**Kick-off: table candle stand with a drop snuffer**

Inns, museum shops and restaurants want a candle stand that puts out its own candle. Staff now lean over the flame with a hand snuffer, or blow it out and spray wax. We want a stand whose snuffer waits above the flame and comes down by its own weight when someone releases it. It must suit rooms furnished with dark, hand-worked ironware.

**Volume and cost**
- 200 a year.
- Factory cost under 120 dollars each; no more than 1,500 dollars of dedicated tooling in all.

**Candle**
- Pillar candle, 50 mm across and 60 mm tall when new. It is pressed into place with up to 100 N.
- Dripping wax is caught for at least 10 mm all round it.

**Snuffing**
- While the candle burns, the snuffer waits at least 60 mm above a new candle's rim.
- It works on candles from 60 mm down to 30 mm tall, and lands with its centre within 10 mm of the wick, whether lowered gently or let go.
- The flame is out within 10 seconds.
- The closing effort is at least 1.5 times everything that opposes it.

**Handling**
- One hand releases and resets it with no more than 5 N, and stays at least 120 mm from the flame, measured sideways.
- It survives a hard 50 N downward pull on the snuffer or on whatever the hand holds.

**Size and standing**
- At rest, within 330 mm wide, 200 mm deep and 400 mm high.
- No more than 1.3 kg without the candle.
- It does not rock on an uneven table, and stays upright on a 10 degree slope.

**Duty**
- Dry rooms, with soot and spilt wax.
- Two uses a day for ten years, about 7,000 in all, without oiling.

Processes and suppliers are open.

## Design

## What the flame and the hand ask for

The snuffer must sink more than 60 mm, then keep sinking as the candle burns down another 30 mm. The hand must work well away from the flame. Soot and wax will reach every moving joint, so joints should be loose and few.

Three loads size the parts: 50 N down on the snuffer, 50 N down on the handle, and 100 N on the candle seat.

## Bringing the snuffer down

| Choice | Option | Outcome |
|---|---|---|
| Guide | Collar sliding on a post | With the candle 121 mm from the post and friction of 0.3, the collar jams unless longer than 2 × 0.3 × 121 = 73 mm. Soot makes it worse. Rejected |
| | Seesaw lever on one pivot | Loose pin, no sliding guide. The snuffer moves on an arc. Chosen |
| Hold | Catch at the pivot | Fingers work 121 mm from the wick, so the hand comes inside 120 mm. Rejected |
| | Chain and ring from the lever's tail, hooked on the base | The ring stays about 135 mm away at its closest. Chosen |
| Base | Flat plate | Rocks on an uneven table. Rejected |
| | Three feet | Always seated. Chosen |

The post stands at x = 0. The cone hangs from a scroll hook 137.5 mm from the pivot, and the chain 79 mm behind it. The hook's seat is an arc of 12 mm radius, so the eye stays close under the arc's centre as the lever turns and the cone hangs plumb. Friction of 0.3 can carry it 12 × 0.287 = 3.4 mm toward the post on the way down.

Raised, the rim is 68 mm above a new candle. It lands after 29 degrees. The cone's axis is then 129 mm from the post, and 112 mm on a candle burnt to 28 mm. I put the pan between the two, at 121 mm.

## Weight as the only spring

The cone of 1.2 mm sheet weighs about 101 g (12.9 cm³ × 7.85), and its eye 4 g. Five links and the ring weigh 5 × 11.6 + 42 = 100 g. With the cone raised, the closing ratio is 105 × 136 / (100 × 78) = 1.8. It stays near 1.8 over the working travel, and the lever's slightly heavy nose helps. Sheet of 0.8 mm would bring the ratio to about 1.3.

The difference is about 1 N at the ring, which the hand feels, with friction on top.

## A hook that lets go only when asked

The base hook has a 15 mm inside radius, and its tip ends 15 mm below the crown. To free the ring, the hand pulls it down 18 mm, which lifts the lever 14 degrees, and swings it toward the post. The tip is bevelled inside, so a ring let go beside it slides back under the crown.

Pulling the raised cone with 50 N loads the chain with 50 × 136/78 = 87 N, or 88 N at the hook once cone, chain and ring add their own weight. The hook's 6 × 5 mm neck then sees 88 × 17.5 / 25 = 62 MPa in bending.

## Fork, pivot and stops

Two strips, 12 × 2.5 mm, form a fork round the 10 mm post with 0.8 mm of side play. Ahead of the post they step together and are riveted. The lever strip alone carries the nose: 50 N × 99 mm over 57 mm³ at the joining hole gives 86 MPa.

The fork's throat meets the post about 37 degrees either way from level. With no candle fitted, it stops the cone 20 mm above the pan.

Pivot and chain rivets have a 5.5 mm shoulder that ends against the rear strip. Hammering the tail therefore cannot close the fork on the post. The pivot hole has 0.3 mm of play, so it should run without oil.

## Post and base

The post's foot is 8 mm round where it enters the bar. Even with the full arm acting, 50 × 137 = 6.9 N m over 50.3 mm³ is 136 MPa, against 235 MPa yield. The foot is peened underneath and welded, since a round foot alone could turn.

The base bar is 32 × 5 mm. At the post hole the ring's pull gives 88 N × 88 mm = 7.7 N m over 100 mm³, or 77 MPa. An 8 mm bar would add 0.22 kg and break the mass limit. One end of the bar curls up into the hook and the other down into the third foot. A riveted cross strap makes the other two feet, 154 mm apart.

The strap's middle is 52 mm behind the post, for the sake of the ring. With the lever at its upper stop, a pull on the ring acts 63 mm behind the post. A strap 34 mm back would end at 49 mm and leave that pull 14 mm outside the feet. This one ends at 67 mm, so a straight pull falls within them however hard it is. Its rivet has a low head, which the ring clears.

## Making 200 a year without dies

Forging dies for these shapes would not fit in 1,500 dollars. Drawn-out outlines are cut from flat stock and bent; only the post's ends, the ring's tab and the rivet tails are hammered.

| Piece | Material | Process | What it asks of the shape |
|---|---|---|---|
| Base bar | S235, 5 mm | Laser, bend, drill, grind the tip | One thickness; the taper lies in the outline |
| Cross foot | S235, 3 mm | Laser, curl, bend | Straights between bends |
| Post | S235, 10 mm square | Saw, turn the foot, drill | Taper that wedges; length left for peening |
| Lever, cheek | S235, 2.5 mm | Laser, two bends, drill | Holes clear of the step |
| Base, pivot and chain rivets | S235 | Turn, hammer the tail | Tail length; a shoulder where something turns |
| Pan stem | S235, 8 mm round | Turn | A shoulder at each end |
| Drip pan | DC01, 2 mm | Spin | Flat floor, gentle curve |
| Cone | DC01, 1.2 mm | Laser a sector, wrap round a tapered mandrel | Straight sides and a lap |
| Cone eye | S235, 3.5 mm wire | Bend | Opening that passes the scroll |
| Pull ring | S235, 6 mm rod | Hammer one end, bend, pierce, scarf | Generous bends |

All of these are blackened and oiled, and the hammered tails are waxed over. Paint would burn on the cone.

**Bought:** welded long-link chain, DIN 5685 C, 4.5 × 34 × 18, and a 5/32 inch flat-head rivet that joins the strips. The chain is still specified in zinc; to suit dark ironware it must be bought plain and blackened.

## Order of assembly

1. Rivet the cross foot under the base bar.
2. Weld the pan to its stem from below, and the stem into the bar.
3. Drive in the post, peen its foot and spread its top hot. Weld the foot with a pin through the pivot hole to aim the lever. Blacken the frame.
4. Rivet lever and cheek together, lower the fork over the post and set the pivot rivet.
5. Set the chain rivet through the top link. Open the lowest link and close it through the ring's tab.
6. Weld the eye into the cone, which closes its tip, and thread the eye round the scroll.
7. Hook the ring, press on a candle and try the drop.

## Check against the brief

The model still lacks four things needed before release: the second rod that keeps the cone upright, a remedy for a slanting pull on the ring, a pan slightly nearer the post, and a plain, blackened chain.

| Target | Verdict |
|---|---|
| 330 × 200 × 400 mm at rest | Met: 297 × 173 × 362. Lifted to its stop, the lever's nose reaches about 423 mm |
| 1.3 kg | Met: about 1.18 kg |
| Wax caught 10 mm all round | Met: over 13 mm |
| 100 N on the candle seat | Met: 77 N at the front foot × 52 mm / 107 mm³ = 37 MPa in the bar |
| 60 mm above a new candle | Met: 68 mm |
| Within 10 mm of the wick, 60 to 30 mm candles | **Lowered by the ring, missed** on a short candle: 8 mm outside to 7.5 + 3.4 = 10.9 mm inside. Moving the pan 1.5 mm toward the post gives 9.5 mm at either end, which has to be tried. **Let go, missed:** the cone swings, and I estimate first contact 16 to 23 mm outward. Before release, a second rod from post to cone, parallel to the lever, must keep the cone upright as it falls; landing and closing ratio have to be tried with it |
| Flame out in 10 seconds | To be tested |
| Closing ratio 1.5 | Met: about 1.8 by weight, and still about 1.7 with friction of 0.3 in the joints |
| 5 N, hand 120 mm away | To be tested: about 1 N by weight, and the ring's near side stays 135 mm away, but friction and the width of the grip come on top |
| 50 N pull | Met at the post's foot, 136 MPa, and in the ring, 140 MPa, against 235 MPa yield. **Not shown at the fork's throat:** with no candle, a pull on the cone presses it against the post with 50 × 106 / 11.4 = 465 N, which forces the sloping strips apart. Their bending must be worked out, and the strips thickened or the stop moved if they yield |
| No rocking; 10 degree slope | Met: three feet; mass centre about 122 mm up and 45 mm inside the nearest edge, so it tips near 20 degrees |
| 7,000 uses | To be tested, unoiled and with soot and wax in the joints |
| 120 dollars; 1,500 dollars of tooling | Not costed; pieces and tooling must be priced before release. Flat-cut blanks, stock bar, bought chain and the absence of forging dies serve it |

**Weak spots I accept**
- The arc and friction leave a crescent up to about 12 mm wide open under the rim (24.3 + 9 + 3.4 − 25). The cone must fill with burnt gas from the top. I accept this only if a 30 mm candle passes the flame test; if the flame lasts, the cone's mouth must change.
- The long cone arm gives a sure drop, but loads the chain with 1.75 times any pull on the cone.
- The spike ends the wick 25 mm above the pan, so the last wax stays unburnt.
- The wrapped cone is likely to be the dearest piece.

**A weak spot I do not accept**
- A pull on the ring that slants away from the post can tip the stand. With the lever at its upper stop, the chain pulls 279 mm above the table, so 50 N at 5 degrees from plumb passes 20 mm behind the cross foot's rear edge: 1.0 N m, against 1.1 N m from the stand's own weight. It stays down, but a harder or more slanting pull tips it. With a lit candle that can start a fire: before release it has to be worked out how far back the feet must reach, or how else such a pull can be held, and tried.

design.py (build123d, millimetres) builds the pieces and their assembly, and ends with product, the parts list, where each made piece names the folder of its shop programs. Its other words: bodies: what moves as one, the first standing still; joins: how the copies of a body hold; joints: a tree, each at 0 in the pose drawn; holds_by: the pair that keeps a setting, or hand, or load; stops: copies that meet at the end of a range; order: each copy with the way it comes from, and how far; show: about six seconds of the product at work; set: formed after fitting; slack: loose by nature, but captive; in_place: wound, tied or threaded where it sits; carries: the load of its use; yearly: how many are made in a year; spec: the ratings, loads, sizes and flows of such a product; turn: leaves its place by turning.

FILE: design.py
"""Iron candle stand with a gravity drop snuffer."""
from math import acos, asin, atan2, cos, degrees, hypot, radians, sin, sqrt

from build123d import *


# A bent piece or a curved edge is a list of straights (a length) and bends (radius, angle); bends run along the middle of the metal.
HOLE_PLAY = 0.2  # rivets, tenon and spike in their holes
PEEN_WIDE, PEEN_HIGH = 1.6, 0.5  # a hammered tail, in shank diameters; it is waxed over once set

# Cross foot
STRAP_W, STRAP_T, STRAP_X = 30, 3, -52  # far enough back for a straight pull on the ring to fall within the feet
ARCH_H, ARCH_FLAT, ARCH_R, ARCH_ANGLE = 29, 16, 10, 24.5
SCROLL_R, SCROLL_ANGLE = 8, 250

# Base bar
BAR_W, BAR_T = 32, 5  # the drawn-out ends keep the bar's thickness
BAR_TOP = ARCH_H + BAR_T
TAPER_X, TAPER_R, HOOK_X, KNEE_X = -44, 60, -80, 133
HOOK_ROOT_W, HOOK_W, HOOK_TIP_W = 11, 6, 3
HOOK_POINT = 0.6  # the tip is bevelled inside, so that the ring slides on into the crown
HOOK_RISE, HOOK_NECK, HOOK_CROWN = (25.5, 90), 5.5, (17.5, 180)
KNEE_R, KNEE_ANGLE, TOE_R, TOE_ANGLE = 12.5, 43, 10, 180

# Post
POST_W, POST_H, PIVOT_H = 10, 328, 293
FOOT_TAPER = 90
FOOT_D = 8  # the whole foot goes through the bar, is peened tight and welded underneath
FLARE_H, FLARE_W, FLARE_T, FLARE_R = 20, 16, 6, 4

# Lever and cheek, from the pivot
STRIP_W, STRIP_T = 12, 2.5
FORK_GAP = POST_W + 0.8
FORK_W = FORK_GAP + 2 * STRIP_T
TAIL, CHAIN_ARM, JOIN_ARM = 86, 79, 38
CHEEK_END = 48
STEP_X, STEP_R, STEP_ANGLE = 9.5, 3.75, 26
CRADLE_R = 12  # the scroll narrows to its tip, but keeps the strip's thickness
NOSE_TOP = [102, (22, -47), 15.5, (CRADLE_R, 212), (5.7, 146)]
NOSE_UNDER = [108, (10, -42), 13, (18, 60), (17, 105), (12, 80), (6.5, 107)]
LEVER_TILT = 10.4  # with the ring hooked
LEVER_LIFT, LEVER_TOP = 14, 27  # further up: to free the ring, and to the stop, where the cradle still holds the eye

# Rivets
PIN_D, PIN_PLAY = 5.5, 0.3  # the tail is hammered against a shoulder, so it does not draw the fork shut
RIVET_D, HEAD_D, HEAD_EDGE = 4, 8.5, 0.6
PIVOT_HEAD_H, CHAIN_HEAD_H = 4, 2.5
JOIN_HEAD_D, JOIN_HEAD_H = 8, 1.3  # flat-head rivet, ASME B18.1.1, 5/32 inch
FACETS, FACET_ANGLE, FACET_IN = 5, 30, 1.5
BASE_RIVET_D, BASE_HEAD_D, BASE_HEAD_H = 8, 16, 2.5  # low, so that the ring clears it at the lever's upper stop

# Chain and pull ring
LINK_WIRE, LINK_PITCH, LINK_W = 4.5, 34, 18  # long-link chain, DIN 5685 C
LINK_WELD_D, LINK_CUT = 5.2, 0.6
LINK_TWISTS = [0, 100, 20, 125, 50]
CHAIN_LEAN, RING_LEAN = 2.5, 5.5
ROD_D, RING_GAP, SCARF, SCARF_ANGLE = 6, 0.2, 5, 30
RING_BOW, RING_NECK = [(16.5, 163), 5, (13, -73)], 7
TAB_L, TAB_HOLE, TAB_EDGE = 14, 6.5, 0.3
TAB_T, TAB_W, TAB_BLEND = 0.4 * ROD_D, 1.96 * ROD_D, 1.2 * ROD_D

# Cone and eye
CONE_H, CONE_D, CONE_TIP_D = 115, 51, 6  # of the inner turn; the lap runs right up and thickens the tip
CONE_T = 1.2  # heavy enough to outweigh chain and ring
LAP_ANGLE, LAP_GAP, SEAM_TURN = 15, 0.1, -35  # the lap is tacked at the mouth
EYE_WIRE, EYE_R, EYE_NECK_R, EYE_SHANK = 3.5, 8, 5.5, 8
EYE_ANGLE = 319  # closed too far for the lever to slip out
CONE_BELOW_EYE = 15

# Pan, stem and candle
PAN_X, PAN_T = 121, 2  # the cone lands 8 outside a new candle's wick, and 9 inside on one burnt down to the spike
PAN_FLOOR, PAN_R, PAN_ANGLE, PAN_RIM = 24, 15, 28, 9
STEM_D, STEM_H = 8, 35
TENON_D, TENON_L = 6, 8
SPIKE_D, SPIKE_H, SPIKE_POINT, SPIKE_TIP_D = 5, 25, 12, 1  # the wick ends on its point
CANDLE_D, CANDLE_H, POOL_D, POOL_DEPTH = 50, 60, 40, 3
CANDLE_EDGE, WICK_D, WICK_H = 1.5, 1.6, 11

STANDING, HANGING = (Align.CENTER, Align.CENTER, Align.MIN), (Align.CENTER, Align.CENTER, Align.MAX)


def bent_line(moves, start=(0, 0), heading=0):
    """Straights and bends, end to end; a positive angle turns left."""
    with BuildLine() as line:
        at, way = Vector(start), Vector(1, 0).rotate(Axis.Z, heading)
        for move in moves:
            edge = JernArc(at, way, *move) if isinstance(move, tuple) else Line(at, at + way * move)
            at, way = edge @ 1, edge % 1
    return line.wire()


def band(moves, t, start=(0, 0), heading=0):
    """The edge view of a bent strip, t thick."""
    with BuildSketch() as strip:
        with BuildLine():
            sides = []
            for left in (t / 2, -t / 2):
                side = [(m[0] - left * m[1] / abs(m[1]), m[1]) if isinstance(m, tuple) else m for m in moves]
                sides.append(bent_line(side, Vector(start) + Vector(0, left).rotate(Axis.Z, heading), heading))
            add(sides)
            for end in (0, 1):
                Line(sides[0] @ end, sides[1] @ end)
        make_face()
    return strip.sketch


def bent_rod(line, d):
    with BuildPart() as rod:
        with BuildSketch(Plane(line @ 0, z_dir=line % 0)):
            Circle(d / 2)
        sweep(path=line)
    return rod.part


def slope(offset, r1, r2, angle):
    """The straight between two opposite bends that together step aside by offset."""
    return (offset - (r1 + r2) * (1 - cos(radians(angle)))) / sin(radians(angle))


def peened(d, grip):
    """A shank that goes down through grip and is hammered over below it."""
    with BuildPart() as shank:
        Cylinder(d / 2, grip, align=HANGING)
        with Locations((0, 0, -grip)):
            Cone(d / 2, PEEN_WIDE * d / 2, PEEN_HIGH * d, align=HANGING)
    return shank.part


STRAP_LEG = [ARCH_FLAT, (ARCH_R, -ARCH_ANGLE), slope(ARCH_H - STRAP_T, ARCH_R, SCROLL_R, ARCH_ANGLE), (SCROLL_R, SCROLL_ANGLE)]
BAR_LEG = [(KNEE_R, -KNEE_ANGLE), slope(ARCH_H, KNEE_R, TOE_R, KNEE_ANGLE), (TOE_R, TOE_ANGLE)]
BAR_HOLES = [(STRAP_X, BASE_RIVET_D + HOLE_PLAY), (0, FOOT_D), (PAN_X, TENON_D + HOLE_PLAY)]
STEP = [(STEP_R, STEP_ANGLE), slope(FORK_GAP / 2, STEP_R, STEP_R, STEP_ANGLE), (STEP_R, -STEP_ANGLE)]
LINK_R, LINK_SIDE = (LINK_W - LINK_WIRE) / 2, LINK_PITCH + 2 * LINK_WIRE - LINK_W
LINK = [(LINK_SIDE - LINK_CUT) / 2, (LINK_R, 180), LINK_SIDE, (LINK_R, 180), (LINK_SIDE - LINK_CUT) / 2]
RING_HALF = [(ROD_D + RING_GAP) / 2 - (bent_line(RING_BOW) @ 1).X, *RING_BOW, RING_NECK]
RING_END = bent_line(RING_HALF) @ 1
TAB_X, TAB_ROOT = -(RING_GAP + TAB_T) / 2, RING_END.Y + TAB_BLEND
TAB_EYE = TAB_ROOT + TAB_L - TAB_W / 2
CROWN = bent_line([HOOK_RISE, HOOK_NECK, HOOK_CROWN]).order_edges()[-1].arc_center
CROWN_X, CROWN_Z, CROWN_IN = HOOK_X - CROWN.X, BAR_T / 2 + CROWN.Y, HOOK_CROWN[0] - BAR_T / 2
POINT = Vector(CROWN_IN + BAR_T - HOOK_POINT, 0)  # from the crown's centre; the bevel runs from here, tangent into the crown
BEVEL_ANGLE = degrees(acos(CROWN_IN / POINT.X))
EYE = [EYE_SHANK, (EYE_NECK_R, -degrees(acos(EYE_NECK_R / (EYE_NECK_R + EYE_R)))), *[(EYE_R, EYE_ANGLE / 2)] * 2]
EYE_FOOT = EYE_SHANK + sqrt((EYE_NECK_R + EYE_R) ** 2 - EYE_NECK_R ** 2)
CONE_ANGLE = degrees(atan2((CONE_D - CONE_TIP_D) / 2, CONE_H))
CONE_SIDE = CONE_H / cos(radians(CONE_ANGLE))
LAP_STEP = CONE_T / cos(radians(CONE_ANGLE)) + LAP_GAP
CONE_TURNS = [(0, 180), (LAP_STEP / 2, 180), (0, LAP_ANGLE)]  # centre and angle; each turn is half a step wider than the last
PAN = [PAN_FLOOR, (PAN_R, PAN_ANGLE), PAN_RIM]


def make_cross_foot():
    with BuildPart() as foot:
        with BuildSketch(Plane.YZ):
            add(band(STRAP_LEG, STRAP_T, (0, -STRAP_T / 2)))
            mirror(about=Plane.YZ)
        extrude(amount=STRAP_W / 2, both=True)
        Hole((BASE_RIVET_D + HOLE_PLAY) / 2)
    return foot.part


def bar_outline(end, *hook):
    """The bar from above, as far as x = end; hook carries its edge on past the taper."""
    edge = [(end, BAR_W / 2), (TAPER_X, BAR_W / 2), (HOOK_X, HOOK_ROOT_W / 2), *hook]
    with BuildSketch() as outline:
        Polygon((edge[-1][0], 0), (end, 0), *edge, align=None)
        fillet(outline.vertices().sort_by_distance(edge[1])[0], TAPER_R)
        mirror(about=Plane.XZ)
    return outline.sketch


def make_base_bar():
    hook_plane = Plane((HOOK_X, 0, BAR_T / 2), (-1, 0, 0), (0, 1, 0))
    hook = hook_plane * bent_line([HOOK_RISE, HOOK_NECK, HOOK_CROWN])
    widths = [HOOK_ROOT_W, HOOK_W, HOOK_W, HOOK_TIP_W]
    with BuildPart() as bar:
        with BuildSketch():
            add(bar_outline(KNEE_X))
        extrude(amount=BAR_T)
        with BuildSketch(Plane.XZ):  # the third foot
            add(band(BAR_LEG, BAR_T, (KNEE_X, BAR_T / 2)))
        extrude(amount=BAR_W / 2, both=True)
        for k, path in enumerate(hook.order_edges()):  # the hook narrows to its tip
            for end in (0, 1):
                with BuildSketch(Plane(path @ end, (0, 1, 0), path % end)):
                    Rectangle(widths[k + end], BAR_T)
            sweep(path=path, multisection=True)
        with BuildSketch(Plane.XZ * Pos(CROWN_X, CROWN_Z)):  # the bevel
            Polygon((0, 0), (POINT.X, -BAR_T), POINT, Vector(CROWN_IN, 0).rotate(Axis.Z, BEVEL_ANGLE), align=None)
        extrude(amount=HOOK_W, both=True, mode=Mode.SUBTRACT)
        for x, d in BAR_HOLES:
            with Locations((x, 0)):
                Hole(d / 2)
    return bar.part


def make_post():
    with BuildPart() as post:
        with BuildSketch(Plane.XZ) as outline:
            Polygon((0, 0), (POST_W / 2, 0), (POST_W / 2, POST_H - FLARE_H), (FLARE_W / 2, POST_H), (0, POST_H), align=None)
            fillet(outline.vertices().sort_by(Axis.X)[-1], FLARE_R)
            mirror(about=Plane.YZ)
        extrude(amount=POST_W / 2, both=True)
        with BuildSketch(Plane.YZ):  # the top thins as it spreads under the hammer
            Polygon((POST_W / 2, POST_H - FLARE_H), (POST_W / 2, POST_H), (FLARE_T / 2, POST_H), align=None)
            mirror(about=Plane.YZ)
        extrude(amount=FLARE_W, both=True, mode=Mode.SUBTRACT)
        with BuildSketch(Plane.XZ):  # the foot is drawn from square to round
            Polygon((FOOT_D / 2, 0), (POST_W, 0), (POST_W, FOOT_TAPER), (POST_W / sqrt(2), FOOT_TAPER), align=None)
        revolve(mode=Mode.SUBTRACT)
        add(peened(FOOT_D, BAR_T))
        with Locations(Plane.XZ * Pos(0, PIVOT_H)):
            Hole((PIN_D + PIN_PLAY) / 2)
    return post.part


def lever_outline():
    top, under = bent_line(NOSE_TOP, (0, STRIP_W / 2)), bent_line(NOSE_UNDER, (0, -STRIP_W / 2))
    with BuildSketch() as outline:
        with BuildLine():
            add([top, under])
            Line(top @ 1, under @ 1)
            Polyline(top @ 0, (-TAIL, STRIP_W / 2), (-TAIL, -STRIP_W / 2), under @ 0)
        make_face()
    return outline.sketch


def cheek_outline():
    with BuildSketch() as outline:
        with Locations((-TAIL, 0)):
            Rectangle(TAIL + CHEEK_END, STRIP_W, align=(Align.MIN, Align.CENTER))
    return outline.sketch


def fork_strip(outline, pin_d):
    """One side of the fork: it lies beside the post, then steps in to the middle."""
    size = outline.bounding_box().size
    with BuildPart() as strip:
        with BuildSketch():
            add(band([TAIL + STEP_X, *STEP, size.X], STRIP_T, (-TAIL, -(FORK_GAP + STRIP_T) / 2)))
        extrude(amount=size.Y, both=True)
        with BuildSketch(Plane.XZ):
            add(outline)
            with Locations((0, 0), (-CHAIN_ARM, 0)):
                Circle((pin_d + HOLE_PLAY) / 2, mode=Mode.SUBTRACT)
            with Locations((JOIN_ARM, 0)):
                Circle((RIVET_D + HOLE_PLAY) / 2, mode=Mode.SUBTRACT)
        extrude(amount=FORK_W, both=True, mode=Mode.INTERSECT)
    return strip.part


def make_lever():
    return fork_strip(lever_outline(), PIN_D)


def make_cheek():
    return fork_strip(cheek_outline(), RIVET_D)


def flat_rivet(d, head_d, head_h, grip):
    with BuildPart() as rivet:
        Cylinder(head_d / 2, head_h, align=STANDING)
        fillet(rivet.edges().sort_by(Axis.Z)[-1], head_h / 2)
        add(peened(d, grip))
    return rivet.part


def make_base_rivet():
    return flat_rivet(BASE_RIVET_D, BASE_HEAD_D, BASE_HEAD_H, BAR_T + STRAP_T)


def make_joining_rivet():
    return flat_rivet(RIVET_D, JOIN_HEAD_D, JOIN_HEAD_H, 2 * STRIP_T)


def shoulder_rivet(head_h):
    with BuildPart() as rivet:
        Cylinder(HEAD_D / 2, head_h, align=STANDING)
        chamfer(rivet.edges().sort_by(Axis.Z)[-1], HEAD_EDGE)
        Cylinder(PIN_D / 2, FORK_W - STRIP_T, align=HANGING)
        add(peened(RIVET_D, FORK_W))
    return rivet.part


def make_chain_rivet():
    return shoulder_rivet(CHAIN_HEAD_H)


def make_pivot_rivet():
    with BuildPart() as rivet:
        add(shoulder_rivet(PIVOT_HEAD_H))
        for k in range(FACETS):  # a rose head
            split(bisect_by=Plane(Rot(Z=360 / FACETS * k) * Pos(FACET_IN, 0, PIVOT_HEAD_H) * Rot(Y=FACET_ANGLE)), keep=Keep.BOTTOM)
    return rivet.part


def make_end_link():
    """The chain's last link, cut through on one side and closed again through the tab."""
    return bent_rod(Plane.XZ * bent_line(LINK, (LINK_R, LINK_CUT / 2), 90), LINK_WIRE)


def make_chain_link():
    with BuildPart() as link:
        add(make_end_link())
        with Locations((LINK_R, 0, 0)):  # the butt weld
            Sphere(LINK_WELD_D / 2)
    return link.part


def make_pull_ring():
    with BuildPart() as ring:
        add(bent_rod(Plane.XZ * bent_line(RING_HALF), ROD_D))
        mirror(about=Plane.YZ)
        with BuildSketch(Plane.XZ * Pos(RING_END.X + ROD_D / 2 - SCARF, RING_END.Y)):  # one end thins down against the neck
            Polygon((0, 0), Vector(0, -2 * ROD_D).rotate(Axis.Z, SCARF_ANGLE), (ROD_D, 0), align=None)
        extrude(amount=ROD_D, both=True, mode=Mode.SUBTRACT)
        with BuildSketch(Pos(-RING_END.X, 0, RING_END.Y)):  # the other spreads into the tab
            RectangleRounded(ROD_D, ROD_D, (ROD_D - TAB_EDGE) / 2)
        with BuildSketch(Pos(TAB_X, 0, TAB_ROOT)):
            RectangleRounded(TAB_T, TAB_W, TAB_EDGE)
        loft()
        with BuildSketch(Plane.YZ.offset(TAB_X) * Pos(0, TAB_EYE)):
            Rectangle(TAB_W, TAB_EYE - TAB_ROOT, align=(Align.CENTER, Align.MAX))
            Circle(TAB_W / 2)
            Circle(TAB_HOLE / 2, mode=Mode.SUBTRACT)
        extrude(amount=TAB_T / 2, both=True)
    return ring.part


def make_cone():
    """A sector of sheet, wrapped round until it laps over its own edge."""
    with BuildSketch(Plane.XZ * Pos(CONE_TIP_D / 2, 0) * Rot(Z=CONE_ANGLE)) as section:
        Rectangle(CONE_T, CONE_SIDE, align=(Align.MAX, Align.MAX))
    wall = section.sketch.face()
    with BuildPart() as cone:
        for centre, angle in CONE_TURNS:
            axis = Axis((centre, 0, 0), (0, 0, -1))
            revolve(wall, axis, angle)
            wall = wall.rotate(axis, angle)
    return cone.part


def make_cone_eye():
    return bent_rod(Plane.YZ * Rot(Y=180) * bent_line(EYE, (0, -EYE_FOOT), 90), EYE_WIRE)


def make_drip_pan():
    with BuildPart() as pan:
        with BuildSketch(Plane.XZ):
            add(band(PAN, PAN_T, (0, PAN_T / 2)))
        revolve()
        Hole((SPIKE_D + HOLE_PLAY) / 2)
    return pan.part


def spike():
    with BuildPart() as point:
        Cylinder(SPIKE_D / 2, SPIKE_H - SPIKE_POINT, align=STANDING)
        with Locations((0, 0, SPIKE_H - SPIKE_POINT)):
            Cone(SPIKE_D / 2, SPIKE_TIP_D / 2, SPIKE_POINT, align=STANDING)
    return point.part


def make_pan_stem():
    with BuildPart() as stem:
        Cylinder(STEM_D / 2, STEM_H, align=STANDING)
        Cylinder(SPIKE_D / 2, STEM_H + PAN_T, align=STANDING)
        Cylinder(TENON_D / 2, TENON_L, align=HANGING)
        with Locations((0, 0, STEM_H + PAN_T)):
            add(spike())
    return stem.part


def make_candle():
    with BuildPart() as candle:
        Cylinder(CANDLE_D / 2, CANDLE_H, align=STANDING)
        fillet(candle.edges().filter_by(GeomType.CIRCLE), CANDLE_EDGE)
        with Locations((0, 0, CANDLE_H)):
            Cone(POOL_D / 4, POOL_D / 2, POOL_DEPTH, align=HANGING, mode=Mode.SUBTRACT)
        add(spike(), mode=Mode.SUBTRACT)
    return candle.part


def make_wick():
    with BuildPart() as wick:
        Cylinder(WICK_D / 2, WICK_H, align=STANDING)
    return wick.part


# Places, with the ring hooked and the cone up
pivot = Pos(0, 0, BAR_TOP + PIVOT_H) * Rot(Y=-LEVER_TILT)
facing = Rot(X=90)
chain = Pos((pivot * Pos(-CHAIN_ARM, 0, 0)).position) * Rot(Y=CHAIN_LEAN)
bows = [chain * Pos(0, 0, PIN_D / 2 - LINK_PITCH * k) for k in range(len(LINK_TWISTS) + 1)]  # where each link bears
links = [bow * Pos(0, 0, -LINK_PITCH / 2) * Rot(Z=twist) for bow, twist in zip(bows, LINK_TWISTS)]
bow_r = LINK_R - LINK_WIRE / 2
last_bow = bows[-1] * Rot(Z=LINK_TWISTS[-1]) * Pos(0, 0, bow_r)
tab = last_bow * Rot(Y=RING_LEAN) * Pos(0, 0, -sqrt(bow_r ** 2 - TAB_T ** 2 / 4) - TAB_HOLE / 2)
ring = tab * Pos(-TAB_X, 0, -TAB_EYE)
cradle_centre = bent_line(NOSE_TOP[:4], (0, STRIP_W / 2)).order_edges()[-1].arc_center
cradle = Pos((pivot * Pos(cradle_centre.X, -STRIP_T / 2, cradle_centre.Y)).position)
eye = cradle * Pos(0, 0, -CRADLE_R - sqrt((EYE_R - EYE_WIRE / 2) ** 2 - STRIP_T ** 2 / 4))
cone = eye * Pos(0, 0, -CONE_BELOW_EYE) * Rot(Z=SEAM_TURN)
pan = Pos(PAN_X, 0, BAR_TOP + STEM_H)
candle = pan * Pos(0, 0, PAN_T)

# The lever turns until the cone's rim lies on the candle.
arm = cradle.position - pivot.position
fall = cone.position.Z - CONE_H - CONE_T * sin(radians(CONE_ANGLE)) - candle.position.Z - CANDLE_H
LEVER_DROP = degrees(atan2(arm.Z, arm.X) - asin((arm.Z - fall) / hypot(arm.X, arm.Z)))

if __name__ == "__main__":
    assembly = Compound(children=[
        Pos(0, 0, ARCH_H) * make_base_bar(),  # Base bar-1
        Pos(STRAP_X, 0, ARCH_H) * make_cross_foot(),  # Cross foot-1
        Pos(STRAP_X, 0, BAR_TOP) * make_base_rivet(),  # Base rivet-1
        Pos(0, 0, BAR_TOP) * make_post(),  # Post-1
        Pos(PAN_X, 0, BAR_TOP) * make_pan_stem(),  # Pan stem-1
        pan * make_drip_pan(),  # Drip pan-1
        candle * make_candle(),  # Candle-1
        candle * Pos(0, 0, CANDLE_H - POOL_DEPTH) * make_wick(),  # Wick-1
        pivot * make_lever(),  # Lever-1
        pivot * Rot(X=180) * make_cheek(),  # Cheek-1
        pivot * Pos(JOIN_ARM, -STRIP_T, 0) * facing * make_joining_rivet(),  # Joining rivet-1
        pivot * Pos(0, -FORK_W / 2, 0) * facing * make_pivot_rivet(),  # Pivot rivet-1
        pivot * Pos(-CHAIN_ARM, -FORK_W / 2, 0) * facing * make_chain_rivet(),  # Chain rivet-1
        *[place * make_chain_link() for place in links[:-1]],  # Chain link
        links[-1] * make_end_link(),  # End link-1
        ring * make_pull_ring(),  # Pull ring-1
        eye * make_cone_eye(),  # Cone eye-1
        cone * make_cone(),  # Cone-1
    ])


def iron(name, material="mild steel S235", **more):
    return {name: {"folder": name.lower().replace(" ", "_"), "material": material, "finish": IRON, **more}}


def pose(lever, swing, seconds):
    """The cone stays plumb; the hand holds the chain swung toward the post."""
    return {"move": {"lever": lever, "cone": -lever, "chain": -lever - swing}, "seconds": seconds}


IRON = "#6a5f55 oiled steel"
ACROSS, UP, DOWN, FRONT = [0, 1, 0], [0, 0, 1], [0, 0, -1], [0, -1, 0]
LINK_COPIES = [f"Chain link-{k}" for k in range(1, len(links))] + ["End link-1"]
CHAIN = {"bought": "welded long-link chain DIN 5685 C 4.5 x 34 x 18", "material": "mild steel S235", "finish": "zinc steel"}
CANDLE = {"bought": "pillar candle 50 x 60", "prop": True}

product = {
    "name": "Candle stand with drop snuffer",

    "yearly": 200,
    "pieces": {
        **iron("Base bar"), **iron("Cross foot"), **iron("Post", set=True), **iron("Pan stem"),
        **iron("Drip pan", "steel DC01"), **iron("Lever"), **iron("Cheek"),
        **iron("Base rivet", set=True), **iron("Pivot rivet", set=True), **iron("Chain rivet", set=True),
        **iron("Pull ring"), **iron("Cone eye"), **iron("Cone", "steel DC01"),
        "Joining rivet": {"bought": "flat-head solid rivet 5/32 x 3/8 inch", "material": "cold-heading steel C10C", "finish": IRON, "set": True},
        "Chain link": CHAIN,
        "End link": CHAIN,
        "Candle": {**CANDLE, "material": "wax", "finish": "#ead48c wax", "grams": 104},
        "Wick": {**CANDLE, "material": "cotton", "finish": "black cotton", "grams": 0.1},
    },
    "bodies": {
        "frame": ["Base bar-1"],
        "lever": ["Lever-1", "Cheek-1", "Joining rivet-1", "Pivot rivet-1", "Chain rivet-1"],
        "cone": ["Cone eye-1", "Cone-1"],
        **{f"link {k + 1}": [copy] for k, copy in enumerate(LINK_COPIES)},
        "ring": ["Pull ring-1"],
    },
    "joins": [
        ["Base rivet-1", "Cross foot-1", "stake"], ["Base rivet-1", "Base bar-1", "stake"],
        ["Post-1", "Base bar-1", "stake"], ["Post-1", "Base bar-1", "weld"],  # TIG round the head, with a jig's pin through the pivot hole
        ["Pan stem-1", "Base bar-1", "weld"], ["Pan stem-1", "Drip pan-1", "weld"],  # TIG, all round, from below
        ["Joining rivet-1", "Cheek-1", "stake"], ["Joining rivet-1", "Lever-1", "stake"],
        ["Pivot rivet-1", "Cheek-1", "stake"], ["Chain rivet-1", "Cheek-1", "stake"],
        ["Cone eye-1", "Cone-1", "weld"],  # TIG, all round: it closes the tip
        ["Candle-1", "Drip pan-1", "rests"],  # it is also pushed onto the spike
    ],
    "joints": [
        {"name": "lever", "type": "hinge", "on": "frame", "moves": "lever", "at": pivot.position, "axis": ACROSS,
         "range": [-LEVER_TOP, LEVER_DROP],  # on a new candle; on a shorter one it sinks further, 48 at most, to the throat
         "holds_by": ["Pull ring-1", "Base bar-1"]},  # at 0 only; off the hook the hand holds it, or it falls
        # Eye and top link are loose rings, which also rock sideways and slide a little
        {"name": "cone", "type": "hinge", "on": "lever", "moves": "cone", "at": cradle.position, "axis": ACROSS, "slack": True},
        {"name": "chain", "type": "hinge", "on": "lever", "moves": "link 1", "at": chain.position, "axis": ACROSS, "slack": True},
        *[{"name": f"link {k + 1}", "type": "ball", "on": f"link {k}", "moves": f"link {k + 1}", "at": bows[k].position, "axis": UP, "slack": True}
          for k in range(1, len(links))],
        {"name": "ring", "type": "ball", "on": f"link {len(links)}", "moves": "ring", "at": last_bow.position, "axis": UP, "slack": True},
    ],
    "stops": [{"joint": "lever", "at": LEVER_DROP, "between": ["Cone-1", "Candle-1"]},
              {"joint": "lever", "at": -LEVER_TOP, "between": ["Lever-1", "Post-1"]}],
    "order": [
        {"put": ["Base bar-1"]},
        {"put": ["Cross foot-1"], "from": DOWN, "travel": 40},
        {"put": ["Base rivet-1"], "from": UP, "travel": 30},
        {"group": "pan", "steps": [{"put": ["Pan stem-1"]}, {"put": ["Drip pan-1"], "from": UP, "travel": 30}]},
        {"put": ["@pan"], "from": UP, "travel": 30},
        {"put": ["Post-1"], "from": UP, "travel": 30},
        {"group": "fork", "steps": [{"put": ["Lever-1"]}, {"put": ["Cheek-1"], "from": ACROSS, "travel": 20},
                                    {"put": ["Joining rivet-1"], "from": FRONT, "travel": 20}]},
        {"put": ["@fork"], "from": UP, "travel": 60},
        {"put": ["Pivot rivet-1"], "from": FRONT, "travel": 30},
        {"put": ["Chain link-1"], "from": DOWN, "travel": 30},
        {"put": ["Chain rivet-1"], "from": FRONT, "travel": 30},
        *[{"put": [copy], "in_place": "threaded"} for copy in LINK_COPIES[1:-1]],  # they come welded into one length with the first
        {"put": ["Pull ring-1"], "path": [[0, 0, -19], [35, 0, 0], [0, -60, 0]]},
        {"put": ["End link-1"], "in_place": "opened"},  # it comes on the chain, and is cut, opened and closed through the tab
        {"group": "snuffer", "steps": [{"put": ["Cone-1"]}, {"put": ["Cone eye-1"], "from": UP, "travel": 20}]},
        {"put": ["@snuffer"], "turn": {"at": (cradle * Pos(0, 0, -3.5)).position, "axis": FRONT, "angle": 185},
         "path": [[0, 0, -3], [-8, 0, -1], [0, -60, 0]]},  # the eye goes over the scroll's tip and round it
        {"put": ["Candle-1", "Wick-1"], "from": UP, "travel": 30},
    ],
    "carries": [{"on": ["Drip pan-1"], "newtons": 100}],  # a candle being pushed onto the spike
    "spec": {"size": [300, 175, 375], "hot": {"Wick-1": 600, "Candle-1": 60},
             "loads": [{"on": copy, "newtons": 50, "way": DOWN} for copy in ("Pull ring-1", "Cone-1")]},  # a hard pull by hand
    "show": [pose(-LEVER_LIFT, 0, 0.6), pose(-LEVER_LIFT, 6, 0.5), pose(5, 7.5, 0.6), pose(LEVER_DROP, CHAIN_LEAN, 0.9),
             pose(LEVER_DROP, CHAIN_LEAN, 0.8), pose(5, 7.5, 0.7), pose(-LEVER_LIFT, 6, 0.6), pose(-LEVER_TOP, 0, 0.6),
             pose(-LEVER_LIFT, 0, 0.4), pose(0, 0, 0.5)],
}
